We run aerial survey crews who map quarries, farmland and pipeline routes from small fields with no runway.
We need a battery-electric fixed-wing survey drone that takes off and lands vertically.

1. Quantity: 60 a year.
2. Mass ready to survey, with the camera and the batteries for item 3: 6.9 kg.
3. Flight time: 2.3 h at about 60 km/h, including two minutes of hover, at 165 W in cruise.
4. Payload: 2 kg in all. Up to 0.8 kg is the camera and what rides with it; up to 1.2 kg is other equipment or extra battery.
5. It uses our packs: 21.6 V, 12 Ah, 57 x 75 x 138 mm, 1.2 kg, XT90 plugs.
6. It carries our mapping camera: body 96 x 70 x 42 mm, lens 72 mm across and 61 mm long, 1/4-20 UNC foot, 0.48 kg. It looks straight down in cruise.
7. It survives a 4 g landing at full load, with 40 N sideways on any one point that touches the ground. What touches the ground can be changed in the field with hand tools.
8. Span: 2.8 m at most. Taken apart, it goes in our transport case, 1,200 x 800 x 600 mm inside.
9. Photo positions come from survey-grade satellite reception, which must hold in hover and in cruise. The craft measures its height above the ground when landing.
10. It works in dry weather in air up to 35 °C, hovering at full load.
11. One control, out of the propellers' reach, makes the motors dead before anyone handles the craft.

The maker is a general light-manufacturing firm. It has machining, sheet metal, welding, moulding and forming of plastics, casting suppliers, industrial printing, laser cutting, routing, painting and circuit-board assembly, and buys from the usual catalogues. It has no composite laminating room.

# The design

**What the craft has to lift and land**

The target mass plus the rest of the payload is 6.9 + 1.5 = 8.4 kg. I size drives and legs for 9.4 kg, or 92 N, because a first airframe tends to come out heavy. A 4 g landing on four feet is then 4 x 92 / 4 = 92 N a foot. I use 90 N, with 40 N across it.

Two packs hold 2 x 21.6 x 12 = 518 Wh. With 85% used and two minutes of hover at 1.6 kW, 387 Wh is left, which lasts 2.3 h at 165 W.

**Hovering without dead weight**

Separate lift propellers would be carried idle through the whole cruise. A set with this hover thrust weighs 2 x (428 g motor + 45 g propeller + 52 g controller) = 1.05 kg, or 15% of the target mass. Tilting the propellers avoids that, but puts a driven joint and moving power leads under each motor.

So the whole craft tilts. It stands on its tail, hovers nose up and tips over into cruise. Two motors and two elevons do all the flying. The price is a wing that stands broadside to the wind during landing.

**Two propellers that also blow the elevons**

Each propeller lifts 46 N at full load. For a 483 mm disc the ideal air speed through it is √(46 / (2 x 1.225 x 0.183)) = 10 m/s, so the ideal power is about 470 W. I estimate 1.2 N m at 5,200 rpm, or 650 W at the shaft. The motor gives 1.3 N m continuously and 1.8 at peak. On drained packs I estimate 62 N each, which is 2 x 62 / 92 = 1.35 times the weight. Both figures need a thrust test.

The propellers turn opposite ways, 958 mm apart. Their discs cover the span from 237 to 720 mm out. In hover the wash behind them is the only steady air over the wing, so the elevons are deep there and narrow further out.

**Elevon force**

An elevon needs an estimated 1.6 N m. Its horn is 31 mm long and the servo arm 27 mm, so the servo gives 1.6 x 27 / 31 = 1.4 N m, against 1.6 continuous and 5.9 at stall. Full travel at 80 km/h would take about 2.3 N m at the servo, which it can give only briefly. A servo travel of 41 degrees gives 35 at the elevon.

**Splitting 2.5 m for a 1.2 m case**

Two halves split at the centre would be 1,250 mm long, too long to lie flat in the case. I use a centre section and two outer wings, with joints 517 mm out. Motors at 479 mm and servos then stay in the centre section, and no cable crosses a joint. Each elevon is split at the same place and coupled by two 3 mm pins.

A carbon tube, 22 mm outside and 20 inside, runs through the centre section. Each outer wing slides in on a 19.9 mm joiner and is locked by one M4 screw. In a 3 g gust half the lift is 138 N, centred about 480 mm out. That is 66 N m at the middle, and 66,000 / 331 mm³ = 200 MPa if the shells carry nothing.

**Four feet, wide apart**

A craft standing with its balance point about 520 mm up needs a wide base. Carbon rods in the wing tips stand 2,282 mm apart, and a fin across the body reaches 572 mm each way. It has to lean about 44 degrees before it topples.

The fin is a truss. Two 12 mm carbon spars slope at 9.7 degrees to the feet, and a 2 x 6 mm carbon strip ties them. With 90 N on a foot, 560 mm out, spar and tie each carry about 90 x 560 / 92 = 550 N at the middle, where they are 92 mm apart. That is 16 MPa in a spar and under 50 MPa in the tie. The tip rods also bend: 40 N x 350 mm / 58 mm³ = 240 MPa. A rod comes out when one clamp screw is loosened, and the fin after two screws.

**Skins without a laminating room**

Glass and carbon shells would be lighter, but the maker cannot lay them up. The skins are ASA sheet, 0.5 mm on wing and body and 0.4 mm on the elevons, formed in hollow tools and trimmed. So thin a sheet buckles alone, so polystyrene foam of 20 g/l backs it. The hatch is 1 mm because it has no foam.

The ribs of body and wing, the bulkheads and the trays are laser-cut 3 mm birch plywood with tabs that set their places. Tips, nacelles, strakes, frames and seats are printed in PA12, since 60 sets a year do not pay for moulds. Motor mounts, propeller drivers and spinners are turned from 6061. Hinge brackets and horns are routed from phenolic laminate.

**Balance and the bay**

The packs lie side by side as far up the nose as they fit, against two lugs behind and a stop in front. I estimate the balance point 4.5% of the mean chord ahead of the neutral point. A third pack or other payload is strapped across behind them. The margin is small, so every craft needs a balance check.

The camera looks out of the belly through a 76 mm opening, with its lens 4 mm behind the cowl's face.

**Power, signals and heat**

A power board takes three XT90 inlets, switches each motor's supply and makes 12 V for each servo. Motor leads run in a duct ahead of the spar and servo leads behind it. The speed controllers' fins stand nearly 10 mm out of the back skin, along the wash.

Two satellite antennas are tilted 45 degrees, halfway between the upward directions of hover and cruise. A laser sensor on the belly looks aft, which is down in hover. The arming button is on the back near the centre line, well aft of the discs. It cuts the motors by two separate ways.

With like plugs, the two throttle leads could be swapped at the flight board, and the two servo leads at the power board. The check of motors and elevons before flight would catch it, but a check can be skipped. So each of these four leads has a plug that fits no other socket. The throttle leads have a 2-way JST XA on the left and a 3-way JST GH on the right; the servo leads have a 3-way JST VH on the left and a 3-way Molex Micro-Fit on the right.

**Building it and opening it again**

Trays and bulkheads go together first. Ribs and foam then slide onto the spar, cables are laid, and the shells close round the frame. Servos and controllers go in afterwards on their own covers, four screws each. Boards, camera, outer wings, fin, propellers and packs follow. The hatch has six screws, which makes changing packs slow.

**Check against the brief**

1. 60 a year: the processes suit it, as the only forming tools are those for the ASA sheet. The hours of gluing and fitting in each craft must still be worked out.
2. 6.9 kg: missed. The parts add up to about 7.9 kg, 14% over, because plastic skins on foam outweigh laminate. Before release the buyer must say whether that will do or a laminating firm should make the shells, at a saving and price still to be worked out.
3. 2.3 h: missed by my sums, and to be measured in flight. The packs give it at 165 W, but the craft is heavier than that power assumes: 165 x 7.9 / 6.9 = 189 W, and 387 / 189 = 2.05 h. Before release the buyer must accept that or a third pack, which gives 608 / 218 = 2.8 h but brings item 2 to 9.1 kg, 32% over, and leaves 0.8 kg of payload.
4. 2 kg payload: to be tested; the estimated thrust is 1.35 times the weight.
5. Packs: met; there is 139 mm between lugs and stop for their 138, and the inlets are XT90. The buyer should say how much the packs vary in length.
6. Camera: its size is met, with 2 mm round the lens. Looking straight down is not shown: the camera stands square to the wing's chord, so it looks ahead by the craft's nose-up angle in cruise. Before release that angle must be worked out, and bracket and cowl tilted to match.
7. Landing: to be tested by dropping the whole craft; the sums above leave out the side load on a fin foot, which twists the fin's two pins in the body, and uneven ground, where two opposite feet can take 4 x 92 / 2 = 184 N each. Both sums must be done before release. I expect the wing tips to twist several degrees, and what that does to their skins and glue belongs in the same sums. Field change: met.
8. Span: met, 2,500 mm. Case: each piece fits, the longest being the fin at 1,144 mm. The centre section is 1,034 x 832 mm with its pitot probe, so it has to lie tilted by about 20 degrees. Packing all pieces together is to be tested.
9. Reception and height: to be tested in both attitudes.
10. 35 °C: I estimate controller fins 32 K above the air in hover; to be tested. So are the motors, whose estimated 1.2 N m is close to their continuous 1.3; their supplier must say whether that rating holds at 35 °C.
11. Stop control: its place is met, 135 mm inboard of the nearer disc; that it cuts the motors is to be tested. In flight the board bridges the arming contact, so a broken lead there does not stop the motors. The board is still to be programmed to open that bridge at touchdown, once height sensor and throttle both show the craft standing, so that both ways work before anyone comes near; this too is to be tested.

Neither the laminated shells nor the third pack is in the model: it has the ASA skins and two packs.

design.py (build123d, millimetres) builds the pieces and their assembly, and ends with product, the parts list, where each made piece names the folder of its shop programs. Its other words: bodies: what moves as one, the first standing still; joins: how the copies of a body hold; joints: a tree, each at 0 in the pose drawn; flexible: thin and springy; loops: pins that close a linkage; cables: drawn only; order: each copy with the way it comes from, and how far; show: about six seconds of the product at work; in_place: wound, tied or threaded where it sits; yearly: how many are made in a year; spec: the ratings, loads, sizes and flows of such a product; drives: what moves each axis; tools: tool points with their payload; balances: it walks, flies, swims or balances. Part 1 of 5:

FILE: design.py
"""Twin-propeller tailsitter survey drone. It stands nose up: x is the span, z points to the nose, the belly faces -y."""

import functools
import math

from build123d import *


BELLY, BACK = -1, 1
LEFT, RIGHT = -1, 1

# Wing and body, in plan
HALF_SPAN = 1250
LE_ROOT, LE_SWEEP = 611, 0.061  # leading edge: its height on the centre line, and its fall per mm of span
TE_ROOT, TE_SWEEP = 163, 0.166
NOSE_AHEAD, NOSE_WIDTH, NOSE_POWER = 240, 126, 1.85
CREST_BLEND = 20
HINGE_ROOT, HINGE_SWEEP = 247, 8.7
BODY_X, JOINT_X, TIP_X, SEAM = 193, 517, 1130, 0.5

THICK_ROOT, THICK_TAPER = 27, 0.014  # half thickness
BODY_THICK, BODY_WIDTH, BODY_FULL = 49, 140, 0.55
NOSE_FULL, NOSE_FULL_WIDTH, NOSE_FULL_REACH = 0.25, 120, 0.48  # how much deeper the nose is round the packs, how wide and how far aft
CAMBER = 0.2
EDGE, LEAN = 1.3, 0.012  # half thickness of a trailing edge, and draft at a leading edge
SKIN, ELEVON_SKIN = 0.5, 0.4
BOND, TRIM = 0.15, 0.08  # a bond line, and what a skin is trimmed short for one
PLAY = 2 * BOND  # of a laser-cut slot or a printed socket
PLY, RIB_WEB, NOTCHED_WEB, BAY_RIB_WEB, RIB_TAB = 3, 5, 7, 8, 7
TAPE, TAPE_REACH, TAPE_BED = 0.25, 7, 0.1  # glass tape inside a leading edge: thickness, reach along the chord, resin on each face
FOAM_DENSITY, FOAM_GLUE = 20, 40  # grams a litre, and grams of foaming glue on a square metre of skin
SHELL_PLAY = 2  # between the frame or a core and whatever comes with a shell, whose sizes hold to about 1
CORE_WALL, LINER_TOP, SIDE_BORE_Z = 8.5, 18, (289, 365, 450, 530, 590)  # foam round a bore; a liner's free face; corners of the side core's bore
PRINT_WALL = 0.9

# Wing tips: span, leading edge, trailing edge, half thickness
TIP_ROWS = ((1145, 538, 353, 11), (1160, 531, 355, 10.4), (1175, 522, 357, 9.7), (1190, 509, 358, 8.8), (1205, 492, 359, 7.7),
            (1218, 474, 360, 6.5), (1230, 453, 361, 5.2), (1240, 430, 362, 3.8), (1247, 406, 363, 2.6), (HALF_SPAN, 386, 364, 1.4))
TIP_RISE, TIP_PLUG, TIP_RIB = 32, 30, 1.2
ROD_X, ROD_D, ROD_TOP, ROD_BOSS = 1141, 10, 490, 13.5
CLAMP_Z, CLAMP_LONG, CLAMP_OUT, CLAMP_SLIT, CLAMP_LUG = 450, 16, 9.5, (0.4, 1.6), 2.4  # the rod's clamp inside the tip
TIP_DRAIN = (1151, 375)
CAP_FLOOR, CAP_LONG, CAP_D = 3, 14, 11.6

# Elevons: corners of the trailing edge as span, height and half length of the rounding
ELEVON_IN, ELEVON_OUT = 198, 1126
ELEVON_EDGE = ((ELEVON_IN, 192, 0), (240, 176, 18), (325, 72, 36), (684, 164, 30), (757, 285, 28), (ELEVON_OUT, 348, 0))
ELEVON_THICK = (13, 10.6, 7.8)  # half thickness at the root, the joint and the tip
ELEVON_NOSE, ELEVON_RANGE = 5, 35
ELEVON_CORE, RIB_TAIL, FOAM_TAIL = 0.6, 1.5, 1  # skin and bond line over ribs and foam, and the half thicknesses at which these end
HINGE_WALL, WALL_DRAFT = 6.5, 6  # the wing's rear wall, ahead of the hinge line
HINGE_D, HINGE_BORE, HINGE_PLAY, EYE_R = 4, 2, 0.1, 4.5
INNER_HINGES, OUTER_HINGES = (212, 503), (531, 840, 1112)
NOTCH, NOTCH_AFT, KNUCKLE, KNUCKLE_AFT, COUPLED_AFT = 4, 8, 13, 14, 17
FLAG_D, FLAG_AFT, FLAG_PLATE, FLAG_HIGH, FLAG_SUNK = 6.4, 10.5, 2, 6, 7.2  # the flag on a hinge rod's end
FLOAT_NOTCH = 7  # leaves a bracket 2 each way: the outer elevon grows 1.4 against the wing in 30 K
WEB_AFT, WEB_BOND = 9.5, 0.25  # rear spar, ahead of the hinge line, and its bond line in the round corners of the skins
LAMINATE, ELEVON_RIB = 3, 1.8
COUPLING_D, COUPLING_LONG, COUPLING_AFT = 3, 20, (30, 90)

# Elevon linkage, along the hinge line and ahead of it
LINK_X, SERVO_AHEAD, BALL_OUT = 443, 122, 6
HORN_LEVER, ARM_LEVER, SERVO_RANGE = 31, 27, 41
HORN_FOOT = (-34, -8)
LINK_SHANK, LINK_THREAD, BALL_TOP, PUSHROD_D, PUSHROD_THREAD = 22, 10, 3.5, 3, 14
SERVO_CASE, SERVO_SHAFT, SERVO_TOP = (40, 20, 38), 10, -7  # standard servo
SERVO_HOLES, SERVO_LUG, SERVO_LUG_THICK = (48, 10), -15, 2.5  # standard servo
SERVO_COVER, SERVO_COVER_AT = (72, 93), (-16, 118)
SERVO_SLOT, SERVO_SLOT_AT = (11, 64), (1.5, 120)
SERVO_PLATE = 2.8
COVER_THICK, COVER_PAD, COVER_GAP, COVER_R, COVER_SCREW_IN = 1.2, 2.4, 0.4, 6, 7
FRAME_LAP, FRAME_LEDGE, FRAME_THICK = 7, 3, 1.6
PILOT_RIM, PILOT_PLAY = 1, 0.3  # a frame's or sill's rim, which stands flush in the skin's opening
INSERT_D, INSERT_LONG, M3_CLEAR, M4_CLEAR, BREAK = 4, 5, 3.4, 4.5, 0.5
TAPPING_PILOT, TAPPING_CLEAR = 2.3, 3.2  # for a 2.9 screw in nylon

# Spars, ribs and wing joint
SPAR_Y, SPAR_Z, SPAR_D, JOINER_D = 3, 500, 22, 19.9
JOINER_X, TIP_SPAR_X = (367, 827), (663, 1134)
TIP_SPAR_Y, TIP_SPAR_Z, TIP_SPAR_D = 1, 470, 16
BAY_RIB_X, ROOT_RIB_X, SERVO_RIB_X = 121.5, 188, 357
WING_RIB_X = (670, 820)
TIE_Z, TIE_TAB = 478, 10
PEG_D, PEG_OUT = 4, 15.5
SERVO_FRAME_Z, SERVO_FRAME_WELL = (371, 487), 9
DOWEL_Z, DOWEL_D, DOWEL_LONG, DOUBLER_D = 365, 6, 16, 16
LOCK_Z, LOCK_IN, LOCK_SEAT, LOCK_FLOAT = 428, 13, 8, 0.6
TONGUE, LOCK_PILOT, LOCK_FLANGE = (44, 14, 4), (18.4, 8.4), (38, 20)

# Bay
DECK_Y, TAB = -34, 16  # belly face of the trays
BULKHEAD_Z = (291.5, SPAR_Z + (SPAR_D + PLY) / 2, 615.5, 763.5)  # aft, main (on the spar), battery frame, front
BULKHEAD_TOP, FRONT_HALF = (None, 24, 18, None), 70
PAYLOAD_TRAY_Z, PAYLOAD_CORNER, PAYLOAD_TABS = 332, (22, 33), (400, 496)
BATTERY_TRAY, BATTERY_TAPER, BATTERY_TABS = 168, (665, 68), (-66, 66)  # its width; where it starts to narrow, and to what
PACK_STOP, PACK_TILT = (34, 8), 4  # two lugs that the packs stand on, and the tilt that lifts them over
FRONT_STOP, FRONT_STOP_BELOW, PACK_PLAY = 64, 4, 1.5  # two strips that the packs' noses meet: width, and reach under the tray; room between a pack and the foam
BULKHEAD_TABS = (0, -22, 0)
HATCH, HATCH_Z, HATCH_R, HATCH_GAP, HATCH_THICK = (220, 346), 503, 24, 0.6, 1
HATCH_SCREW_IN, HATCH_MID_SCREW, HATCH_HEAD, HATCH_HOLE = 13, (100, 12), 10, 4.5
SILL_LAP, SILL_LEDGE, SILL_THICK, SILL_BOSS, SILL_BUTT = 7, 6, 1.1, 7.4, 1
SEAL_WIDE, SEAL_THICK, SEAL_FITTED = 4, 1, 0.7
STRINGER_X, STRINGER_DEEP = 86, 9
PACK, PACK_R = (57, 75, 138), 9  # six cells in series, four in parallel
STRAP_Z, STRAP_WIDE, STRAP_THICK = (630, 662), 20, 1.5
POWER_BOARD, POWER_AT, POWER_HOLES, POWER_REACH = (100, 56), (-52, 460), (91, 47), 21  # it reaches on under the spar, with the servos' regulators
BATTERY_SOCKETS, MOTOR_SOCKETS = [(x, -21.5) for x in (28, -28, 0)], [(x, -5) for x in (43.5, -43.5)]  # left, right, third pack
SERVO_SOCKETS, LINK_SOCKETS = [(x, 22.5) for x in (35, -35)], [(x, 23) for x in (6.5, -6.5)]  # left, right; supply, commands
CAMERA_SOCKET_AT, BUTTON_SOCKET_AT = (-21.5, 22.5), (22.5, 23)
FLIGHT_SOCKETS = [(x, y) for y in (-21, 21) for x in (-27, -13.5, 0, 13.5, 27)]
XT90_PITCH, XT90_PIN, POWER_SOCKET, POWER_PLUG = 10.9, 5, (21, 10.5, 19), 14  # XT90
SERVO_HEADERS = (11.8, 8.5, 9.4), (12.7, 5.6, 9.9)  # left JST VH 3-way, right Molex Micro-Fit 3.0 3-way: the left plug is too deep for the right socket, the right plug too wide for the left one
SERVO_PINS = (3.96, 1.7, 0.5), (3, 1, 0)  # of these: pitch, hole, and how far the row of pins lies off the housing's middle
THROTTLE_HEADERS, XA_PITCH, XA_PIN = ((7.5, 6.4, 9.2), (7, 4.2, 4.2)), 2.5, 1  # left JST XA 2-way, right JST GH 3-way
CAMERA_SOCKET, SIGNAL_SOCKET, BUTTON_SOCKET, PLUG_OUT = (9.9, 4.5, 6), (10.7, 4.2, 4.2), (8.2, 4.2, 4.2), 3  # JST PH 4-way, GH 6-way, GH 4-way
SUPPLY_SOCKET, COMMAND_SOCKET = (12, 4.2, 4.2), (9.5, 4.2, 4.2)  # JST GH 7-way and 5-way: each lead between the boards fits its own sockets only
FLIGHT_BOARD, FLIGHT_AT, FLIGHT_HOLES = (84, 54), (-45, 364), (75, 45)
SMALL_BOARD, SMALL_HOLES, RECEIVER_AT, RADIO_AT = 37, 30.5, (-76, 411.5), (-30, 411.5)
MODULE_PORTS = (4, -8)  # data and aerial sockets of a small board
BOARD_THICK, BOARD_CORNER, STANDOFF, STUD, TEE_NUT_D = 1.6, 3, 8, 5, 4.2
ANTENNA_AT, ANTENNA_TILT, PATCH = ((BAY_RIB_X + ROOT_RIB_X) / 2, 10, 548), 45, (36, 36, 8)
COMPASS_Z, COMPASS = 310, (18, 18, 4)
SENSOR_AT, SENSOR_HOLES, HOSE_AT, HOSE_D, HOSE_BENDS = (60, 478), 30, (62, 6), 3, (808, 771, 676)

# Things on the skin
CAMERA_AT, COWL_FACE, COWL_BORE, COWL_SCREWS = (50, 413), 95, 76, (70, 79)
COWL_ROWS = ((42, COWL_FACE), (50, 90), (57, 78), (62, 62), (67, 46), (72, 30))  # radius, distance from the chord plane
COWL_SEAT, LENS_HOLE, COWL_WALL = 72, 80, 1.4
RING_R, RING_POST, RING_SPIGOT = 59, 9, 7.4
LENS_SEAL = (80, 69.2, 8)  # outside, bore, thickness
CAMERA_BODY, LENS_D, TRIPOD_D, TRIPOD_CLEAR, SMA_D = (96, 42, 70), 72, 6.35, 6.6, 6.35
BRACKET_THICK, BRACKET_WIDE, BRACKET_FOOT, BRACKET_HIGH, BRACKET_R, BRACKET_HOLES, BRACKET_HOLE_AFT = 2, 46, 24, 34, 3, 32, 16
LIDAR_AT, LIDAR, LIDAR_FLOOR, LIDAR_HOLES, LIDAR_SEAT = (51, 262), (20, 30, 34), 22, 22, 25.5
AERIAL_AT, AERIAL_D, AERIAL_LONG, AERIAL_SEAT, AERIAL_FACES = (25, 325), 9, 78, 14, (44, 51)  # faces: of its seat, from the chord plane
AERIAL_TOWER, AERIAL_SPIGOT, AERIAL_BORE, AERIAL_FLANGE = 18, 15.4, 13, 26
BUTTON_AT, BUTTON_D, BUTTON_LONG, BUTTON_SEAT, BUTTON_FACES = (-102, 308.5), 12, 24, 18, (25, 37)
BUTTON_SHELF, BUTTON_FOOT, BUTTON_TAB, BUTTON_TAB_Y, BUTTON_WALL = 26, 14, 12, 20, 2
SEAT_PLAY = 1.2  # of a seat in the skin's hole, filled with glue
DRAIN_AT, DRAIN_D = (50, 188), 6
PITOT_D, PITOT_BORE, PITOT_OUT, PITOT_IN, NOSE_NOTCH, NOSE_NOTCH_R = 4, 2, 62, 20, (10, 4), 3
PITOT_BASE, BARB_D, BARB_LONG, BUSH_D = 7, 2, 7, 16
BUSH_FLANGE, BUSH_FLANGE_DEEP, BUSH_CREST, BUSH_FLANGE_Y = (17, 30), 8, 23, 2  # the flange lies between the seam tapes, offset toward the fuller back
ESC_AT, ESC, ESC_SUNK, ESC_HOLES, ESC_COVER, ESC_WINDOW = (378, 541), (56, 26, 13), 2.4, 64, (100, 50), (52, 24)

# Drives
MOTOR_X, MOTOR_Z, MOTOR_D, MOTOR_LONG, SHAFT_D = 479, 602, 50, 72, 8
MOTOR_PCD, MOTOR_PILOT = 30, 20  # four M4
BEARING_Z, STACK_Z = (2, 58), (28, 53)  # above the motor's base
NACELLE_ROWS = ((26, MOTOR_Z), (27.5, 590), (27.3, 570), (24.5, 545), (19.5, 520), (14, 500))  # radius, height
MOUNT_D, MOUNT_HIGH, MOUNT_PLATE, MOUNT_RIM, MOUNT_SCREW = 47, 11, 3, 4.3, 6.5
STEM, STEM_NOTCH = (26, 20), 27
DRIVER_NECK, DRIVER_HIGH, DRIVER_FLANGE, DRIVER_REGISTER = 22, 22, 1.5, 2
PIN_D, PIN_SEAT, PIN_CLEAR, PIN_R, PIN_LONG, PIN_IN = 3, 3.1, 3.2, 7.5, 32, 4
PROP_D, HUB_D, HUB_HIGH, PROP_PITCH = 483, 24, 14, 254
BLADE_ROWS = ((8, 14, 9), (22, 16, 7.5), (42, 28, 5.5), (72, 40, 4.6), (112, 44, 3.9), (157, 40, 3.2), (200, 30, 2.3), (229, 19, 1.5), (PROP_D / 2, 6, 0.8))  # radius, chord, thickness
PROP_ANGLES = (-36, 42)
WASHER_THICK, WASHER_BORE = 3, 8.2
SPINNER_D, SPINNER_HIGH, SPINNER_SKIRT, SPINNER_TIP, SPINNER_BORE, SPINNER_DEEP = 42, 53, 9, 9, 39.6, 40
SPINNER_SLOT, SPINNER_SLOT_HIGH, SPINNER_CAVITY, SPINNER_SEAT, SPINNER_WELL = 19, 17, 23, 46, 6
SPINNER_R, SPINNER_INNER_R, VENT_D, VENT_R = 70, 65, 6, 14.5

# Fin
FIN_HALF, FIN_SHELL_END, FIN_TOP = 572, 535, 143
FIN_LE, FIN_LE_SWEEP, FIN_TE, FIN_TE_SWEEP = 175, 0.248, 19, 0.031
FIN_THICK, FIN_TAPER = 15, 0.015  # half thickness
FIN_SPAR_D, FIN_SPAR_Z, FIN_SPAR_SLOPE, FIN_SPAR_X, FIN_SLEEVE = 12, 121, 9.7, (4, 520), 14.6  # along its slope
FIN_TIE, FIN_TIE_Z, FIN_TIE_HALF, FIN_TIE_SEAT = (2, 6), 29, 474, 5  # carbon strip from foot to foot
FIN_ROOT_HALF, FIN_ROOT_REACH, FIN_ROOT_FOOT, FIN_LID, FIN_WEB = 110, 120, 45, 2.4, 1.4  # half lengths of the sleeves, the lid and the tie's seat
FOOT_PLUG, FOOT_ARM, FIN_TAPE_X = 8, 425, 135
SPIGOT_Y, SPIGOT_D, SPIGOT_IN, SPIGOT_OUT, SPIGOT_LEAD, FIN_LOCK_Z, FIN_LOCK_SEAT = 42, 10, 40, 46, 1, 177, 8.5
SPIGOT_HEAD, SPIGOT_BORE, SPIGOT_DEEP, SPIGOT_EYE = 16, 12, 35, 12.1
TANG_Z, TANG_OUT, CHEEK = (194, 282), 54, 1.2  # where the keel stands out into the strakes
# Strakes: height, reach from the chord plane, half width
STRAKE_ROWS = {BELLY: ((FIN_TOP, 131, 14.6), (175, 123, 14), (215, 111, 14), (260, 97, 13.5), (300, 85, 12.5), (330, 76, 11), (348, 69, 8), (358, 60, 4)),
               BACK: ((FIN_TOP, 129, 14.6), (148, 121, 14.5), (155, 104, 14.4), (167, 91, 14.2), (187, 86, 14), (225, 82, 13.5), (265, 73, 12.5), (295, 63, 10), (310, 55, 7), (317, 45, 4))}

SIN, COS = math.sin(math.radians(HINGE_SWEEP)), math.cos(math.radians(HINGE_SWEEP))
DECK_TOP = DECK_Y + PLY
BAY_HALF = BAY_RIB_X - PLY / 2
BELL_TOP = MOTOR_Z + MOTOR_LONG
HUB_Z = BELL_TOP + DRIVER_HIGH
SPINNER_Z = HUB_Z - DRIVER_REGISTER
REGISTER_D = SPINNER_BORE - 0.1
SHAFT_TOP = SPINNER_Z + SPINNER_DEEP
PUSHROD_LONG = SERVO_AHEAD - 2 * (LINK_SHANK - LINK_THREAD)
PACK_Z = BULKHEAD_Z[2] + PLY / 2  # this far forward, the packs put the balance point 4.5% of the mean chord ahead of the neutral point
PACK_NOSE, THIRD_PACK_Z = PACK_Z + PACK[2], BULKHEAD_Z[1] + PLY / 2 + PACK[0] / 2
STOP_Z = BULKHEAD_Z[3] - 2.5 * PLY  # face of the packs' front stop
RING_FLOOR = PLAY - DECK_TOP
CAMERA_Y = DECK_TOP + 1  # front of the camera's body
CAMERA_FOOT = CAMERA_AT[1] - CAMERA_BODY[2] / 2
TRIPOD_HIGH = CAMERA_Y + CAMERA_BODY[1] / 2 - DECK_TOP
SERVO_OUT = HORN_LEVER - ARM_LEVER  # the servo's shaft lies toward the belly, so that the pushrod is level
UNDER, TAPE_ROOM = SKIN + BOND, TAPE + 2 * TAPE_BED - BOND  # ribs and foam: depth under the surface, and how much more behind the tape
SILL_SEAT = HATCH_THICK + BOND


# ---------------------------------------------------------------- lines of the airframe


def bump(x, width, power=2):
    return math.exp(-abs(x / width) ** power)


def outboard(x):
    """Distance from the centre line, rounded over the crest."""
    return math.hypot(x, CREST_BLEND)


def leading(x):
    return LE_ROOT - LE_SWEEP * outboard(x) + NOSE_AHEAD * bump(x, NOSE_WIDTH, NOSE_POWER)


def trailing(x):
    return TE_ROOT + TE_SWEEP * outboard(x)


def hinge_z(x):
    return HINGE_ROOT + abs(x) * SIN / COS


def foil(q, front, rear, thick, full=1):
    """Half thickness and height on a NACA four-digit section. q runs from 0 at the nose to 1 at the tail; full under 1 moves the crest aft."""
    s = q * q * (full + (1 - full) * q * q)
    shape = 2.969 * math.copysign(math.sqrt(s), q) - 1.26 * s - 3.516 * s**2 + 2.843 * s**3 - 1.036 * s**4
    return thick * shape + EDGE * q * q, front - (front - rear) * q * (LEAN + (1 - LEAN) * q)


def wing(x, q, side):
    """The wing blends into the body, whose nose is fuller round the packs. Its camber dies out at the hinge line."""
    front, rear, body = leading(x), trailing(x), bump(x, BODY_WIDTH)
    fade = max(0, 1 - (q * q * (front - rear) / (front - hinge_z(outboard(x)))) ** 2) ** 2
    nose = NOSE_FULL * bump(x, NOSE_FULL_WIDTH) * bump(q, NOSE_FULL_REACH, 3)
    thick = (THICK_ROOT - THICK_TAPER * outboard(x) + BODY_THICK * body) * (1 + side * CAMBER * fade + nose)
    return foil(q, front, rear, thick, 1 - BODY_FULL * body)


def fin(x, q, side):
    r = abs(x)
    return foil(q, FIN_LE - FIN_LE_SWEEP * r, FIN_TE - FIN_TE_SWEEP * r, FIN_THICK - FIN_TAPER * r)


def inside(form, x, q, side, inset):
    """A point of the section at x that lies inset under the surface."""
    side = side if q else 0
    (h, z), (hq, zq), (hx, zx) = form(x, q, side), form(x, q + 1e-5, side), form(x + 0.01, q, side)
    run = math.hypot(hq - h, zq - z)
    nh, nz = (z - zq) / run, (hq - h) / run
    inset *= math.hypot(1, ((hx - h) * nh + (zx - z) * nz) / 0.01)
    return (h - inset * nh if q else 0), z - inset * nz


def along_chord(form, x, z, side, inset):
    low, high = 0, 1
    for _ in range(30):
        q = (low + high) / 2
        low, high = (q, high) if inside(form, x, q, side, inset)[1] > z else (low, q)
    return q


def depth(x, z, side, inset=0, form=wing):
    """Distance of the skin from the chord plane."""
    return inside(form, x, along_chord(form, x, z, side, inset), side, inset)[0]


def tape_end(form, x):
    return math.sqrt(TAPE_REACH / (form(x, 0, BACK)[1] - form(x, 1, BACK)[1]))


def contour(form, x, side, inset, aft=None, relief=0):
    """Points (y, z) of one side of a section, from the nose to the height aft. relief: more inset round the nose."""
    rear = form(x, 1, side)[1]
    if aft is None:
        aft = rear + max(inset, 0) if inset < 1 else rear + 14 * inset
    end, lap = along_chord(form, x, aft, side, inset), tape_end(form, x)
    points = (inside(form, x, q, side, inset + relief * min(max(2.4 - q / lap, 0), 1)) for q in (end * k / 16 for k in range(17)))
    return [(side * h, z) for h, z in points]


def joined(curves, corners):
    return Wire([*curves, *(Edge.make_line(a, b) for a, b in zip(corners, corners[1:]))])


def curve(x, points):
    return Edge.make_spline([Vector(x, y, z) for y, z in points], parameters=list(range(len(points))))


def half_section(x, points, side, past):
    """One side of a section, closed on the chord plane, or past it with draft."""
    (_, front), (y, rear), lean = points[0], points[-1], math.tan(math.radians(WALL_DRAFT))
    corners = [(x, y, rear), (x, -side * past, rear - (abs(y) + past) * lean), *([(x, -side * past, front + past * lean)] if past else []), (x, 0, front)]
    return joined([curve(x, points)], corners)


def full_section(x, belly, back):
    return joined([curve(x, belly), curve(x, back)], [(x, *back[-1]), (x, *belly[-1])])


def stations(x0, x1, pitch):
    """Even stations that run on past both ends, where a loft is less true."""
    return [pitch * k for k in range(math.floor(x0 / pitch) - 5, math.ceil(x1 / pitch) + 6)]


def between(solid, x0, x1):
    return solid.split(Plane.YZ.offset(x0)).split(Plane.YZ.offset(x1), Keep.BOTTOM)


@functools.cache
def hull(x0, x1, inset=0, side=0, past=0, relief=0):
    """The solid under the skin from x0 to x1: all of it, or the half on one side."""
    places = stations(x0, x1, 14 if x0 < 400 else 35)
    if side:
        return between(Solid.make_loft([half_section(x, contour(wing, x, side, inset), side, past) for x in places]), x0, x1)
    return between(Solid.make_loft([full_section(x, *(contour(wing, x, s, inset, None, relief) for s in (BELLY, BACK))) for x in places]), x0, x1)


def fin_half(reach, inset=0, past=0):
    return Solid.make_loft([half_section(x, contour(fin, abs(x), BACK, inset), BACK, past) for x in (-reach, 0, reach)], ruled=True)


def fin_inside(*places, relief=0):
    return Solid.make_loft([full_section(x, *(contour(fin, abs(x), side, UNDER, None, relief) for side in (BELLY, BACK))) for x in places], ruled=True)


def elevon_recess(hand, side, inset):
    """What the wing gives up to an elevon; its walls have draft."""
    def level(h):
        back = inset + h * math.tan(math.radians(WALL_DRAFT))
        x0, x1, y = BODY_X - back, HALF_SPAN, side * h
        return Wire.make_polygon([(hand * x, y, z) for x, z in ((x0, 0), (x0, hinge_z(x0) + (HINGE_WALL + back) / COS), (x1, hinge_z(x1) + (HINGE_WALL + back) / COS), (x1, 0))])
    return Solid.make_loft([level(-6), level(40)], ruled=True)


@functools.cache
def wing_half(x0, x1, side, inset=0, past=0):
    return hull(x0, x1, inset, side, past).cut(*(elevon_recess(hand, side, inset) for hand in (LEFT, RIGHT) if hand * x0 > 0 or hand * x1 > 0))


def elevon_edge(x):
    """Height of the elevon's trailing edge: straight runs with rounded corners."""
    slopes = [(b[1] - a[1]) / (b[0] - a[0]) for a, b in zip(ELEVON_EDGE, ELEVON_EDGE[1:])]
    z = ELEVON_EDGE[0][1] + slopes[0] * (x - ELEVON_IN)
    for (corner, _, reach), before, after in zip(ELEVON_EDGE[1:], slopes, slopes[1:]):
        d = x - corner
        z += (after - before) * (d if d > reach else max(d + reach, 0) ** 2 / (4 * reach))
    return z


def elevon_lines(x, inset=0):
    """Half an elevon's section as (half thickness, height): nose, middle and end of the nose's arc, end of the bevel, trailing edge."""
    root, joint, tip = ELEVON_THICK
    rows = ((ELEVON_IN, root), (JOINT_X, joint), (ELEVON_OUT, tip))
    thick = sum(h * math.prod((x - b) / (a - b) for b, _ in rows if b != a) for a, h in rows)
    bevel, axis, r = math.radians(ELEVON_RANGE), hinge_z(x), ELEVON_NOSE - inset
    crest = axis + (ELEVON_NOSE - thick * math.sin(bevel)) / math.cos(bevel) - inset * math.tan(math.pi / 4 - bevel / 2)
    rear = elevon_edge(x) + inset * math.hypot(1, elevon_edge(x + 0.5) - elevon_edge(x - 0.5))
    edge = EDGE + (thick - EDGE) * (rear - elevon_edge(x)) / (crest - elevon_edge(x))
    return [*((r * math.sin(a), axis + r * math.cos(a)) for a in (0, bevel / 2, bevel)), (thick - inset, crest), (edge - inset, rear)]


def elevon_half(x0, x1, past=0):
    """The back half of an elevon from x0 to x1: its skin, or the solid under it, carried past the chord plane with draft."""
    lean, rim = math.tan(math.radians(WALL_DRAFT)), -past or TRIM

    def side(x, inset):
        nose, middle, shoulder, crest, rear = (Vector(x, *p) for p in elevon_lines(x, inset))
        nose = Vector(x, max(rim, 0), nose.Z)
        return nose, Edge.make_three_point_arc(nose, middle, shoulder), [shoulder, crest, rear, Vector(x, rim, rear.Z - (rear.Y - rim) * lean)]

    def section(x):
        (nose, arc, flank), (inner_nose, inner_arc, inner_flank) = side(x, 0), side(x, ELEVON_SKIN)
        if past:
            return joined([arc], [*flank, Vector(x, -past, nose.Z + past * lean), nose])
        return joined([Edge.make_line(inner_nose, nose), arc, inner_arc], flank + inner_flank[::-1])

    return between(Solid.make_loft([section(x) for x in stations(x0, x1, 6)]), x0, x1)


def elevon_room(x0, x1, tail=RIB_TAIL):
    """The room between an elevon's two shells, less the bond line, up to where its half thickness falls to tail."""
    def section(x):
        _, _, shoulder, crest, rear = (Vector(x, *p) for p in elevon_lines(x, ELEVON_CORE))
        rear = rear + (crest - rear) * ((tail - rear.Y) / (crest.Y - rear.Y))
        below = [Vector(x, -p.Y, p.Z) for p in (rear, crest, shoulder)]
        return joined([Edge.make_three_point_arc(below[-1], (x, *elevon_lines(x, ELEVON_CORE)[0]), shoulder)], [shoulder, crest, rear, *below])
    return between(Solid.make_loft([section(x) for x in stations(x0, x1, 10)]), x0, x1)


# ---------------------------------------------------------------- planes and plain features


def plan(x=0, z=0):
    """Seen from the belly: along the span, toward the nose, out of the belly."""
    return Plane(origin=(x, 0, z), x_dir=(1, 0, 0), z_dir=(0, -1, 0))


def facing(x, y, z, side):
    return Plane(origin=(x, y, z), x_dir=(1, 0, 0), z_dir=(0, side, 0))


def rib_plane(x, y=0, z=SPAR_Z):
    return Plane(origin=(x, y, z), x_dir=(0, 1, 0), z_dir=(1, 0, 0))


def hinge_plan(x):
    """On the hinge line: along it, ahead of it, out of the belly."""
    return Plane(origin=(x, 0, hinge_z(x)), x_dir=(COS, 0, SIN), z_dir=(0, -1, 0))


def hinge_cross(x):
    """On the hinge line: toward the back, ahead, along it."""
    return Plane(origin=(x, 0, hinge_z(x)), x_dir=(0, 1, 0), z_dir=(COS, 0, SIN))


def moved(plane, *shift):
    return Plane(origin=plane.from_local_coords(shift), x_dir=plane.x_dir, z_dir=plane.z_dir)


def turned_over(plane):
    return Plane(origin=plane.origin, x_dir=plane.x_dir, z_dir=-plane.z_dir)


def on_skin(point, side):
    """The plane that touches the skin over a point of the plan."""
    x, z = point.X, point.Z
    normal = Vector(depth(x - 0.5, z, side) - depth(x + 0.5, z, side), side, depth(x, z - 0.5, side) - depth(x, z + 0.5, side))
    return Plane(origin=(x, side * depth(x, z, side), z), z_dir=normal)


def pair(*planes, plate=False):
    """Places on the left wing, then on the right. A plate is turned over for the left; other pieces are symmetric about their own xz plane."""
    flip = lambda v: Vector(-v.X, v.Y, v.Z)
    left = [Plane(origin=flip(p.origin), x_dir=flip(p.x_dir), z_dir=flip(p.z_dir) * (-1 if plate else 1)) for p in planes]
    return [*left, *planes]


def corners(size, at=(0, 0)):
    return [(at[0] + i * size[0] / 2, at[1] + j * size[1] / 2) for i, j in ((-1, -1), (1, -1), (1, 1), (-1, 1))]


def round_bar(plane, d, start, end):
    return Solid.make_cylinder(d / 2, end - start, plane.offset(start))


def square_bar(plane, size, start, end, radius=0):
    with BuildPart() as bar:
        with BuildSketch(plane.offset(start)):
            RectangleRounded(*size, radius) if radius else Rectangle(*size)
        extrude(amount=end - start)
    return bar.part


def block(x, y, z):
    """A box from its ranges along the three axes."""
    (x0, x1), (y0, y1), (z0, z1) = sorted(x), sorted(y), sorted(z)
    return Solid.make_box(x1 - x0, y1 - y0, z1 - z0, Plane(origin=(x0, y0, z0)))


def about(middle, size):
    return middle - size / 2, middle + size / 2


def bay(first, second):
    """The room between two plywood walls, less the bond lines."""
    return first + PLY / 2 + BOND, second - PLY / 2 - BOND


def widened(span, by):
    return span[0] - by, span[1] + by


def grown(size, by):
    return size[0] + 2 * by, size[1] + 2 * by


def countersink(plane, d, clear, deep):
    """For ISO 10642, whose head is 2.24 d across."""
    r = 1.12 * d
    with BuildPart() as hole:
        with BuildSketch(Plane(origin=plane.origin, x_dir=plane.x_dir, z_dir=-plane.y_dir)):
            Polygon((0, -deep), (clear / 2, -deep), (clear / 2, clear / 2 - r), (r + 0.4, 0.4), (r + 0.4, 6), (0, 6), align=None)
        revolve(axis=Axis(plane.origin, plane.z_dir))
    return hole.part


def other_hand(part):
    with BuildPart() as piece:
        mirror(part, about=Plane.YZ)
    return piece.part


# ---------------------------------------------------------------- places that pieces share

FAR = 120
THROUGH, ALL_HIGH = (-FAR, FAR), (0, 900)
LINK = hinge_plan(LINK_X)
SERVO_OPENING = moved(LINK, *SERVO_COVER_AT, 0)
ESC_OPENING = plan(*ESC_AT)
HATCH_OPENING = plan(0, HATCH_Z)
SERVO_COVER_SCREWS = [on_skin(SERVO_OPENING.from_local_coords(p), BELLY) for p in corners(grown(SERVO_COVER, -COVER_SCREW_IN))]
ESC_COVER_SCREWS = [on_skin(ESC_OPENING.from_local_coords(p), BACK) for p in corners(grown(ESC_COVER, -COVER_SCREW_IN))]
ESC_SKIN = on_skin(ESC_OPENING.origin, BACK)
ESC_BASE = Plane(origin=ESC_SKIN.offset(-ESC_SUNK).origin, x_dir=ESC_SKIN.z_dir.cross(Vector(0, 0, 1)), z_dir=ESC_SKIN.z_dir)
ESC_SCREWS = [moved(ESC_BASE, s * ESC_HOLES / 2, 0, ESC_SUNK - 0.2) for s in (LEFT, RIGHT)]
CLAMP_SCREW = facing(ROD_X + CLAMP_OUT, CLAMP_SLIT[1] + CLAMP_LUG, CLAMP_Z, BACK)
FLAGS = [Plane(origin=hinge_cross(JOINT_X).offset(s * FLAG_SUNK).origin, x_dir=-LINK.y_dir, z_dir=LINK.x_dir * -s) for s in (-1, 1)]  # inner, outer
HATCH_SCREWS = [on_skin(HATCH_OPENING.from_local_coords(p), BACK)
                for p in (*corners(grown(HATCH, -HATCH_SCREW_IN)), *((s * HATCH_MID_SCREW[0], HATCH_MID_SCREW[1]) for s in (RIGHT, LEFT)))]
COWL_POSTS = [plan(*p) for p in corners(COWL_SCREWS, CAMERA_AT)]
MOUNT_SCREWS = [Plane(origin=Vector(MOTOR_X, 0, MOTOR_Z - MOUNT_SCREW) + way * (MOUNT_D / 2 + 2.8), x_dir=(0, 0, 1), z_dir=way)
                for way in (Vector(1, 0, 0), Vector(0, 1, 0), Vector(-1, 0, 0), Vector(0, -1, 0))]
SERVO = Plane(origin=LINK.from_local_coords((SERVO_TOP, SERVO_AHEAD, SERVO_OUT)), x_dir=-LINK.y_dir, z_dir=LINK.x_dir)
SERVO_SCREWS = [moved(SERVO, x, y, SERVO_LUG - SERVO_TOP) for x, y in corners(SERVO_HOLES, (SERVO_CASE[0] / 2 - SERVO_SHAFT, 0))]
LIDAR_POSTS = [facing(LIDAR_AT[0], -LIDAR_FLOOR, LIDAR_AT[1] + s * LIDAR_HOLES / 2, BELLY) for s in (-1, 1)]
SENSOR_SCREWS = [(SENSOR_AT[0] + s * SENSOR_HOLES / 2, SENSOR_AT[1]) for s in (LEFT, RIGHT)]
BRACKET_SCREWS = [(CAMERA_AT[0] + s * BRACKET_HOLES / 2, CAMERA_FOOT - BRACKET_HOLE_AFT) for s in (LEFT, RIGHT)]
POWER_POSTS, FLIGHT_POSTS = corners(POWER_HOLES, POWER_AT), corners(FLIGHT_HOLES, FLIGHT_AT)
RECEIVER_POSTS, RADIO_POSTS = (corners((SMALL_HOLES, SMALL_HOLES), at) for at in (RECEIVER_AT, RADIO_AT))
DECK_HOLES = [*POWER_POSTS, *RECEIVER_POSTS, *RADIO_POSTS, *FLIGHT_POSTS, *BRACKET_SCREWS, *SENSOR_SCREWS]
NOSE_Z = leading(0)
STEM_RIB = STEM[0] / 2 + BOND + PLY / 2
SERVO_BAY = bay(SERVO_RIB_X, MOTOR_X - STEM_RIB)
SERVO_FRAME_X = (SERVO_RIB_X - PLY / 2, MOTOR_X - STEM_RIB + PLY / 2)
WING_BAY = (JOINT_X + PLY + BOND, TIP_X - TIP_PLUG - BOND)
FIN_HALVES = [Rot(0, 0, 90), Rot(0, 0, -90)]  # the fin is drawn like a wing and turned across the body
FIN_SPAR = Plane(origin=(0, 0, FIN_SPAR_Z), x_dir=(0, 1, 0), z_dir=(math.cos(math.radians(FIN_SPAR_SLOPE)), 0, -math.sin(math.radians(FIN_SPAR_SLOPE))))
SPIGOT_EYE_AXIS = Plane(origin=FIN_SPAR.offset(SPIGOT_Y / FIN_SPAR.z_dir.X).origin - Vector(SPIGOT_Y, 0, FIN_TOP), z_dir=FIN_SPAR.z_dir)
ANTENNA_FACE = Plane(origin=(0, ANTENNA_AT[1] - SPAR_Y, ANTENNA_AT[2] - SPAR_Z), x_dir=(1, 0, 0),
                     z_dir=(0, math.sin(math.radians(ANTENNA_TILT)), math.cos(math.radians(ANTENNA_TILT))))


def wall_notch(x):
    """Slot for a hinge bracket in the wing's rear wall: plane, size, corner radius."""
    return moved(hinge_plan(x), 0, WEB_AFT - 3, 0), (NOTCH, 10), 1.5


def nose_notch(x):
    return moved(hinge_plan(x), 0, 0, 0), (FLOAT_NOTCH, 2 * NOTCH_AFT), 1.5


def spot(x, z, d):
    return plan(x, z), (d, d), d / 2


def piloted(plane, size, radius, gap):
    """The skin's opening for a cover: the rim of its frame stands in it."""
    by = gap + PILOT_RIM + PILOT_PLAY
    return plane, grown(size, by), radius + by


def both_wings(openings):
    return [(p, size, r) for plane, size, r in openings for p in (Plane(origin=(-plane.origin.X, 0, plane.origin.Z), x_dir=(plane.x_dir.X, 0, -plane.x_dir.Z), z_dir=plane.z_dir), plane)]


# Openings in the shells, each as plane, size and corner radius
KEEL_SLOT = plan(0, sum(TANG_Z) / 2), (NOTCH, TANG_Z[1] - TANG_Z[0] + 2), 1.5
SHARED_OPENINGS = [(plan(0, NOSE_Z), (NOSE_NOTCH[0], 2 * NOSE_NOTCH[1]), NOSE_NOTCH_R), KEEL_SLOT,
                   *both_wings([(plan(MOTOR_X, leading(MOTOR_X)), (STEM[0] + 1, 2 * STEM_NOTCH), 3), *map(wall_notch, INNER_HINGES)])]
BODY_OPENINGS = {BELLY: [*SHARED_OPENINGS, spot(*CAMERA_AT, LENS_HOLE), *(spot(*p, 5) for p in corners(COWL_SCREWS, CAMERA_AT)), spot(*AERIAL_AT, AERIAL_SEAT + 2 * SEAT_PLAY),
                         (plan(*LIDAR_AT), (LIDAR[0] + 1, LIDAR[2] + 1), 2.5),
                         *both_wings([spot(*DRAIN_AT, DRAIN_D), piloted(SERVO_OPENING, SERVO_COVER, COVER_R, COVER_GAP)])],
                 BACK: [*SHARED_OPENINGS, piloted(HATCH_OPENING, HATCH, HATCH_R, HATCH_GAP), spot(*BUTTON_AT, BUTTON_SEAT + 2 * SEAT_PLAY),
                        *both_wings([spot(JOINT_X - LOCK_IN, LOCK_Z, 10), piloted(ESC_OPENING, ESC_COVER, COVER_R, COVER_GAP)])]}
WING_OPENINGS = [wall_notch(x) for x in OUTER_HINGES]
INNER_ELEVON_OPENINGS = [*map(nose_notch, INNER_HINGES), (moved(LINK, 0, sum(HORN_FOOT) / 2, 0), (NOTCH, HORN_FOOT[1] - HORN_FOOT[0] + 2), 1.5)]
OUTER_ELEVON_OPENINGS = [nose_notch(x) for x in OUTER_HINGES]
INNER_ELEVON_SPAN, OUTER_ELEVON_SPAN, WING_SPAN = (ELEVON_IN, JOINT_X - SEAM), (JOINT_X + SEAM, ELEVON_OUT), (JOINT_X + SEAM, TIP_X - BOND)


def cutter(plane, size, radius):
    return round_bar(plane, size[0], -FAR, FAR) if 2 * radius >= size[0] else square_bar(plane, size, -FAR, FAR, radius)


# ---------------------------------------------------------------- formed shells


def centre_shell(side):
    with BuildPart() as shell:
        add(wing_half(SEAM - JOINT_X, JOINT_X - SEAM, side))
        add(wing_half(-JOINT_X - 2, JOINT_X + 2, side, SKIN, 1), mode=Mode.SUBTRACT)
        split(bisect_by=facing(0, side * TRIM, 0, side))
        add([cutter(*opening) for opening in BODY_OPENINGS[side]], mode=Mode.SUBTRACT)
    return shell.part


def make_belly_shell():
    return centre_shell(BELLY)


def make_back_shell():
    return centre_shell(BACK)


def make_hatch():
    half = HATCH[0] / 2
    with BuildPart() as hatch:
        add(square_bar(HATCH_OPENING, HATCH, -FAR, -10, HATCH_R))
        add(hull(-half - 6, half + 6, 0, BACK), mode=Mode.INTERSECT)
        add(hull(-half - 8, half + 8, HATCH_THICK, BACK, 1), mode=Mode.SUBTRACT)
        add([round_bar(screw, HATCH_HOLE, -3, 3) for screw in HATCH_SCREWS], mode=Mode.SUBTRACT)
    return hatch.part


@functools.cache
def wing_shell(side):
    with BuildPart() as shell:
        add(wing_half(*WING_SPAN, side))
        add(wing_half(WING_SPAN[0] - 2, WING_SPAN[1] + 2, side, SKIN, 1), mode=Mode.SUBTRACT)
        split(bisect_by=facing(0, side * TRIM, 0, side))
        add([cutter(*opening) for opening in WING_OPENINGS], mode=Mode.SUBTRACT)
    return shell.part


def make_right_wing_belly():
    return wing_shell(BELLY)


def make_right_wing_back():
    return wing_shell(BACK)


def make_left_wing_belly():
    return other_hand(wing_shell(BELLY))


def make_left_wing_back():
    return other_hand(wing_shell(BACK))


@functools.cache
def elevon_shell(span):
    """The elevons' section is symmetric: the right one's back shell is the left one's belly shell."""
    with BuildPart() as shell:
        add(elevon_half(*span))
        add([cutter(*opening) for opening in (INNER_ELEVON_OPENINGS if span == INNER_ELEVON_SPAN else OUTER_ELEVON_OPENINGS)], mode=Mode.SUBTRACT)
    return shell.part


def make_inner_elevon_shell_a():
    return elevon_shell(INNER_ELEVON_SPAN)


def make_inner_elevon_shell_b():
    return other_hand(elevon_shell(INNER_ELEVON_SPAN))


def make_outer_elevon_shell_a():
    return elevon_shell(OUTER_ELEVON_SPAN)


def make_outer_elevon_shell_b():
    return other_hand(elevon_shell(OUTER_ELEVON_SPAN))


def make_fin_shell():
    with BuildPart() as shell:
        add(fin_half(FIN_SHELL_END - BOND))
        add(fin_half(FIN_SHELL_END + 2, SKIN, 1), mode=Mode.SUBTRACT)
        split(bisect_by=facing(0, TRIM, 0, BACK))
        split(bisect_by=Plane.XY.offset(FIN_TOP - BOND), keep=Keep.BOTTOM)
    return shell.part


# ---------------------------------------------------------------- printed fairings


def tip_section(row, inset):
    x, front, rear, thick = row
    rise, camber = TIP_RISE * (max(x - TIP_X, 0) / (HALF_SPAN - TIP_X)) ** 2, (HALF_SPAN - x) / (HALF_SPAN - TIP_X)

    def form(_, q, side):
        lean = wing(TIP_X, q, side)[0] / (wing(TIP_X, q, 0)[0] or 1) - 1 if q else 0
        return foil(q, front - 2 * inset, rear, thick * (1 + lean * camber))

    sides = [[(rise + y, z) for y, z in contour(form, x, side, inset, rear + 0.1 * inset * (front - rear))] for side in (BELLY, BACK)]
    return full_section(x, *sides)


@functools.cache
def make_right_wing_tip():
    """Closes the wing and bends toward the back. The landing rod's socket lies in a rib, and a long plug with the tip spar's sleeve takes its load into the wing.
    The rod stands against the socket's floor, and a slit clamp holds it; the clamp's screw is reached through the back."""
    rows = [(TIP_X, leading(TIP_X), trailing(TIP_X), THICK_ROOT - THICK_TAPER * TIP_X), *TIP_ROWS]
    rod, spar, start = Plane.XY.shift_origin((ROD_X, 0, 0)), rib_plane(TIP_X, TIP_SPAR_Y, TIP_SPAR_Z), TIP_X - TIP_PLUG

    def plug(x0, x1, wall):
        return Solid.make_loft([full_section(x, *(contour(wing, x, side, UNDER + wall, behind_ribs(x) + BOND + wall) for side in (BELLY, BACK))) for x in (x0, x1)], ruled=True)

    room = Solid.make_loft([tip_section(row, PRINT_WALL) for row in [(TIP_X + 1.5, *rows[0][1:]), *rows[1:8]]])
    sleeve = round_bar(spar, TIP_SPAR_D + 2.6, -TIP_PLUG, ROD_X - TIP_X)
    jaw, reach = about(CLAMP_Z, CLAMP_LONG), CLAMP_SCREW.origin.X + 4
    web = block(about(ROD_X, TIP_RIB), THROUGH, ALL_HIGH) - block((TIP_X, HALF_SPAN), (0, FAR), widened(jaw, 1))
    lugs = block((ROD_X, reach), (-FAR, CLAMP_SCREW.origin.Y), jaw)
    slits = [block((ROD_X, reach + 1), CLAMP_SLIT, widened(jaw, 0.5)),
             *(block((ROD_X - ROD_BOSS / 2 - 0.5, reach + 1), (CLAMP_SLIT[0], ROD_BOSS / 2 + 0.5), (z, z + s)) for z, s in zip(jaw, (-1, 1)))]
    with BuildPart() as tip:
        add(Solid.make_loft([tip_section(row, 0) for row in rows]))
        add(room.cut(web, lugs), mode=Mode.SUBTRACT)
        add(plug(start, TIP_X, 0) - plug(start + PRINT_WALL, TIP_X - 0.5, PRINT_WALL))
        add([sleeve, round_bar(rod, ROD_BOSS, trailing(ROD_X) - 2, ROD_TOP + 2)])
        add(round_bar(rod, ROD_D + PLAY, 0, ROD_TOP), mode=Mode.SUBTRACT)
        add(Solid.make_cone((ROD_D + PLAY) / 2 + BREAK, (ROD_D + PLAY) / 2, BREAK, rod.offset(trailing(ROD_X) - 2)), mode=Mode.SUBTRACT)
        for cut in (*slits, round_bar(CLAMP_SCREW, 6.4, 0, 20), round_bar(CLAMP_SCREW, TAPPING_CLEAR, -CLAMP_LUG - 0.5, 0), round_bar(CLAMP_SCREW, TAPPING_PILOT, -10.5, 0),
                    round_bar(facing(TIP_DRAIN[0], 1, TIP_DRAIN[1], BACK), 2, 0, 20)):
            add(cut, mode=Mode.SUBTRACT)
        add(round_bar(spar, TIP_SPAR_D + PLAY, -TIP_PLUG, TIP_SPAR_X[1] - TIP_X), mode=Mode.SUBTRACT)
        add(square_bar(moved(hinge_plan(OUTER_HINGES[2]), 0, WEB_AFT + PLY, 0), (FLOAT_NOTCH, 12), -FAR, FAR), mode=Mode.SUBTRACT)  # the last hinge bracket's head
        for z, end in ((TIP_SPAR_Z - 20, 3), (ROD_TOP + 14, ROD_X - TIP_X + 2)):  # powder drains
            add(round_bar(rib_plane(TIP_X, TIP_SPAR_Y, z), 10, -TIP_PLUG, end), mode=Mode.SUBTRACT)
    return tip.part


def make_left_wing_tip():
    return other_hand(make_right_wing_tip())

def nacelle_solid(inset):
    rows = [(r - inset, z) for r, z in NACELLE_ROWS]
    with BuildPart() as solid:
        with BuildSketch(plan(MOTOR_X)):
            with BuildLine():
                Spline(*rows)
                Polyline(rows[-1], (0, rows[-1][1]), (0, MOTOR_Z), rows[0])
            make_face()
        revolve(axis=Axis((MOTOR_X, 0, 0), (0, 0, 1)))
    return solid.part


@functools.cache
def make_right_nacelle():
    """A cuff that slides over the leading edge; its stem runs between two ribs down to the spar."""
    axis, stem = Plane.XY.shift_origin((MOTOR_X, 0, 0)), Plane.XY.shift_origin((MOTOR_X, SPAR_Y, 0))
    seat = MOTOR_Z - MOUNT_HIGH
    room = nacelle_solid(1.2) & round_bar(axis, 2 * MOTOR_D, ESC_AT[1], seat - 2)
    with BuildPart() as nacelle:
        add(nacelle_solid(0))
        add(room - hull(MOTOR_X - 36, MOTOR_X + 36, -BOND - 1.1), mode=Mode.SUBTRACT)
        add(hull(MOTOR_X - 34, MOTOR_X + 34, -BOND), mode=Mode.SUBTRACT)
        add(square_bar(stem, STEM, SPAR_Z + 6, leading(MOTOR_X) + 2, 3))
        add(round_bar(rib_plane(MOTOR_X, SPAR_Y), SPAR_D + PLAY, -20, 20), mode=Mode.SUBTRACT)
        add(round_bar(axis, MOUNT_D + 0.4, seat, MOTOR_Z), mode=Mode.SUBTRACT)
        add(round_bar(axis, MOUNT_D - 2 * MOUNT_RIM, seat - 3, seat), mode=Mode.SUBTRACT)
        add(square_bar(stem, grown(STEM, -1.2), SPAR_Z + 16, seat, 2), mode=Mode.SUBTRACT)
        add(square_bar(rib_plane(MOTOR_X, SPAR_Y, ESC_AT[1]), (14, 30), -20, 0, 5) & square_bar(stem, (STEM[0] + 2, STEM[1] - 2), SPAR_Z, seat), mode=Mode.SUBTRACT)  # motor leads
        for screw in MOUNT_SCREWS:
            add([round_bar(screw, M3_CLEAR, -5, 0), round_bar(screw, 6.4, 0, 3)], mode=Mode.SUBTRACT)
    return nacelle.part


def make_left_nacelle():
    return other_hand(make_right_nacelle())


def strake_section(z, reach, half, side):
    points = [(half * math.cos(a), side * (reach + 6) * math.sin(a) - side * 6, z)
              for a in (math.pi * k / 13 for k in range(14))]
    return joined([Edge.make_spline([Vector(p) for p in points], parameters=list(range(14)))], [points[-1], points[0]])


def strake(side):
    """Carries the fin's line forward over the body. Its socket holds one of the fin's spigots, and is part of a fork that is bonded over the keel's tang."""
    line = Edge.make_spline([Vector(row) for row in STRAKE_ROWS[side]])
    rows = [tuple(line.position_at(k / 23)) for k in range(24)]
    socket, lock = Plane.XY.shift_origin((0, side * SPIGOT_Y, 0)), rib_plane(0, side * SPIGOT_Y, FIN_LOCK_Z)
    room = Solid.make_loft([strake_section(z, reach - 3, half - 1, side) for z, reach, half in rows[:-3]]).split(Plane.XY.offset(FIN_TOP + 1.5))
    slot = about(0, PLY + PLAY), about(0, 2 * TANG_OUT + PLAY), (TANG_Z[0] - BOND, TANG_Z[1] + BOND)
    core = [round_bar(socket, SPIGOT_D + 3.6, FIN_TOP, TANG_Z[0]), round_bar(lock, 11, -30, 30), block(*((a - CHEEK, b + CHEEK) for a, b in slot)),
            block(about(0, 2 * CHEEK), slot[1], (FIN_TOP, TANG_Z[0]))]
    with BuildPart() as part:
        add(Solid.make_loft([strake_section(*row, side) for row in rows]))
        add(room.cut(*core), mode=Mode.SUBTRACT)
        split(bisect_by=facing(0, 0, 0, side))
        add(hull(-30, 30, -BOND, side, 1), mode=Mode.SUBTRACT)
        add([block(*slot), round_bar(socket, SPIGOT_D + PLAY, FIN_TOP, FIN_TOP + SPIGOT_OUT + 1)], mode=Mode.SUBTRACT)
        add(Solid.make_cone(SPIGOT_D / 2 + 1, SPIGOT_D / 2, 1, socket.offset(FIN_TOP)), mode=Mode.SUBTRACT)
        add([round_bar(lock, M4_CLEAR, -30, FIN_LOCK_SEAT), round_bar(lock, 8, FIN_LOCK_SEAT, 30)], mode=Mode.SUBTRACT)  # the lock screw bears on both walls
    return part.part


def make_belly_strake():
    return strake(BELLY)


def make_back_strake():
    return strake(BACK)


def cowl_solid(inset):
    rows = [(r - inset, y - 1.6 * inset * (k == 0)) for k, (r, y) in enumerate(COWL_ROWS)]
    with BuildPart() as dome:
        with BuildSketch(Plane(origin=(CAMERA_AT[0], 0, CAMERA_AT[1]), x_dir=(0, 0, 1), z_dir=(1, 0, 0))):
            with BuildLine():
                Spline(*rows)
                Polyline(rows[-1], (0, rows[-1][1]), (0, rows[0][1]), rows[0])
            make_face()
        revolve(axis=Axis((CAMERA_AT[0], 0, CAMERA_AT[1]), (0, 1, 0)))
    return dome.part


def make_camera_cowl():
    with BuildPart() as cowl:
        add(cowl_solid(0))
        add(cowl_solid(COWL_WALL).cut(*(round_bar(post, 8.6, 0, FAR) for post in COWL_POSTS)), mode=Mode.SUBTRACT)
        add(hull(CAMERA_AT[0] - 80, CAMERA_AT[0] + 80, -0.05, BELLY), mode=Mode.SUBTRACT)
        add(round_bar(plan(*CAMERA_AT), COWL_BORE, 0, FAR), mode=Mode.SUBTRACT)
        for post in COWL_POSTS:
            add([round_bar(post, M3_CLEAR, 0, COWL_SEAT), round_bar(post, 6.2, COWL_SEAT, FAR)], mode=Mode.SUBTRACT)
    return cowl.part


def make_lens_seal():
    return tube(*LENS_SEAL)


def tie_bar(x0, x1, by=0):
    return block((x0, x1), about(0, FIN_TIE[0] + 2 * by), about(FIN_TIE_Z, FIN_TIE[1] + 2 * by))


def tie_seat(x0, x1, by=0):
    """A bar with room for a groove, open aft, that the fin's tie is bonded into."""
    return block((x0 - by, x1 + by), about(0, FIN_TIE_SEAT + 2 * by), (FIN_TIE_Z - FIN_TIE[1] / 2 - by, FIN_TIE_Z + FIN_TIE[1] / 2 + 1.5 + by))


def foot_arm(by=0):
    """Reaches into the fin, and joins the ends of spar and tie."""
    slope, end = FIN_SPAR.z_dir.X, FIN_SHELL_END - FOOT_PLUG + 1
    web = block((FOOT_ARM + 2 - by, FIN_TIE_HALF), about(0, 2 * FIN_WEB + 2 * by), (FIN_TIE_Z, FIN_SPAR.offset(FIN_TIE_HALF / slope).origin.Z + 3))
    return [round_bar(FIN_SPAR, FIN_SLEEVE + 2 * by, FOOT_ARM / slope - by, (end + 2) / slope), tie_seat(FOOT_ARM, end, by), web]


def make_fin_foot():
    """Takes the landing at the fin's tip."""
    def section(x, shrink):
        form = lambda _, q, side: foil(q, FIN_LE - FIN_LE_SWEEP * x - 12 * shrink, max(FIN_TE - FIN_TE_SWEEP * FIN_SHELL_END - (x - FIN_SHELL_END) / 4, 0), (FIN_THICK - FIN_TAPER * x) * (1 - shrink))
        return full_section(x, contour(form, x, BELLY, 0), contour(form, x, BACK, 0))

    with BuildPart() as foot:
        add(Solid.make_loft([section(x, shrink) for x, shrink in ((FIN_SHELL_END, 0), (FIN_SHELL_END + 12, 0), (FIN_HALF - 5, 0), (FIN_HALF - 1.5, 0.15), (FIN_HALF, 0.45))], ruled=True))
        with BuildSketch(rib_plane(FIN_SHELL_END, z=0)):
            add(rib_outline(FIN_SHELL_END, UNDER, 12, 0, fin))
        extrude(amount=-FOOT_PLUG)
        add([piece & fin_inside(FOOT_ARM - 5, FIN_SHELL_END) for piece in foot_arm()])
        add([round_bar(FIN_SPAR, FIN_SPAR_D + PLAY, *FIN_SPAR_X), tie_bar(0, FIN_TIE_HALF + 1, BOND)], mode=Mode.SUBTRACT)
    return foot.part


def rib_outline(x, inset, aft, origin=SPAR_Z, form=wing, relief=0):
    belly, back = ([(y, z - origin) for y, z in contour(form, x, side, inset, aft, relief)] for side in (BELLY, BACK))
    with BuildSketch() as outline:
        with BuildLine():
            Spline(*belly)
            Spline(*back)
            Line(belly[-1], back[-1])
        make_face()
    return outline.sketch


# ---------------------------------------------------------------- plywood frame


def window(x, z0, z1, web=RIB_WEB, origin=SPAR_Z):
    """A lightening hole that leaves a web along both skins."""
    belly = [(web - depth(x, z, BELLY), z - origin) for z in (z0, z1)]
    back = [(depth(x, z, BACK) - web, z - origin) for z in (z1, z0)]
    with BuildSketch() as hole:
        Polygon(*reversed(belly + back), align=None)
        fillet(hole.vertices(), min(6, 0.4 * min(back[0][0] - belly[1][0], back[1][0] - belly[0][0], z1 - z0)))
    return hole.sketch


def behind_ribs(x):
    """Height of the rear spar's front face."""
    return hinge_z(x) + (WEB_AFT + PLY) / COS


def rib(x, aft, windows, rounds=(), slots=(), web=RIB_WEB, taped=False):
    """A rib about the spar's line. Without aft, it ends in a tab through the rear spar, which sets its place and its angle. rounds: (y, z, diameter); slots: (y, z, size)."""
    face = x + PLY / 2
    with BuildPart() as part:
        with BuildSketch():
            add(rib_outline(face, UNDER, aft or behind_ribs(face), relief=TAPE_ROOM * taped))
            if not aft:
                with Locations((0, behind_ribs(face) - SPAR_Z)):
                    Rectangle(RIB_TAB, 2 * PLY)
            for z0, z1 in windows:
                add(window(face, z0, z1, web), mode=Mode.SUBTRACT)
            for y, z, d in rounds:
                with Locations((y, z - SPAR_Z)):
                    Circle((d + PLAY) / 2, mode=Mode.SUBTRACT)
            for y, z, size in slots:
                with Locations((y, z - SPAR_Z)):
                    Rectangle(*grown(size, PLAY / 2), mode=Mode.SUBTRACT)
        extrude(amount=PLY / 2, both=True)
    return part.part


SPAR_HOLE, JOINER_HOLE, TIP_SPAR_HOLE = (SPAR_Y, SPAR_Z, SPAR_D), (SPAR_Y, SPAR_Z, JOINER_D), (TIP_SPAR_Y, TIP_SPAR_Z, TIP_SPAR_D)
JOINT_WINDOWS, DOWEL_HOLE, PILOT_SLOT = ((378, 404), (452, 483), (517, 560)), (0, DOWEL_Z, DOWEL_D), (0, LOCK_Z, LOCK_PILOT[::-1])
PEG_HOLE, TIE_SLOT = (SPAR_Y - PEG_OUT, SPAR_Z, PEG_D), (SPAR_Y, TIE_Z, (PLY, TIE_TAB))
SERVO_RIB_WINDOWS, NACELLE_RIB_WINDOWS, NACELLE_RIB_AFT = ((326, 364), (400, 483)), ((340, 366), (400, 462)), TIE_Z - 14
KEEL_HOLES = (0, 218, 14), (0, 256, 26)


def make_bay_rib():
    slots = [*((y, z, (TAB, PLY)) for y, z in zip(BULKHEAD_TABS, BULKHEAD_Z)), *((DECK_Y + PLY / 2, z, (PLY, TAB)) for z in PAYLOAD_TABS)]
    windows = (236, 282), (302, 340), (348, 386), (414, 482), (524, 604), (624, 672)
    return rib(BAY_RIB_X, trailing(BAY_RIB_X) + 6, windows, [SPAR_HOLE, PEG_HOLE], slots, BAY_RIB_WEB, taped=True)


def make_root_rib():
    return rib(ROOT_RIB_X, trailing(ROOT_RIB_X) + 8, ((236, 284), (326, 384), (392, 483), (517, 606)), [SPAR_HOLE, PEG_HOLE], [(0, BULKHEAD_Z[0], (RIB_TAB, PLY))], taped=True)
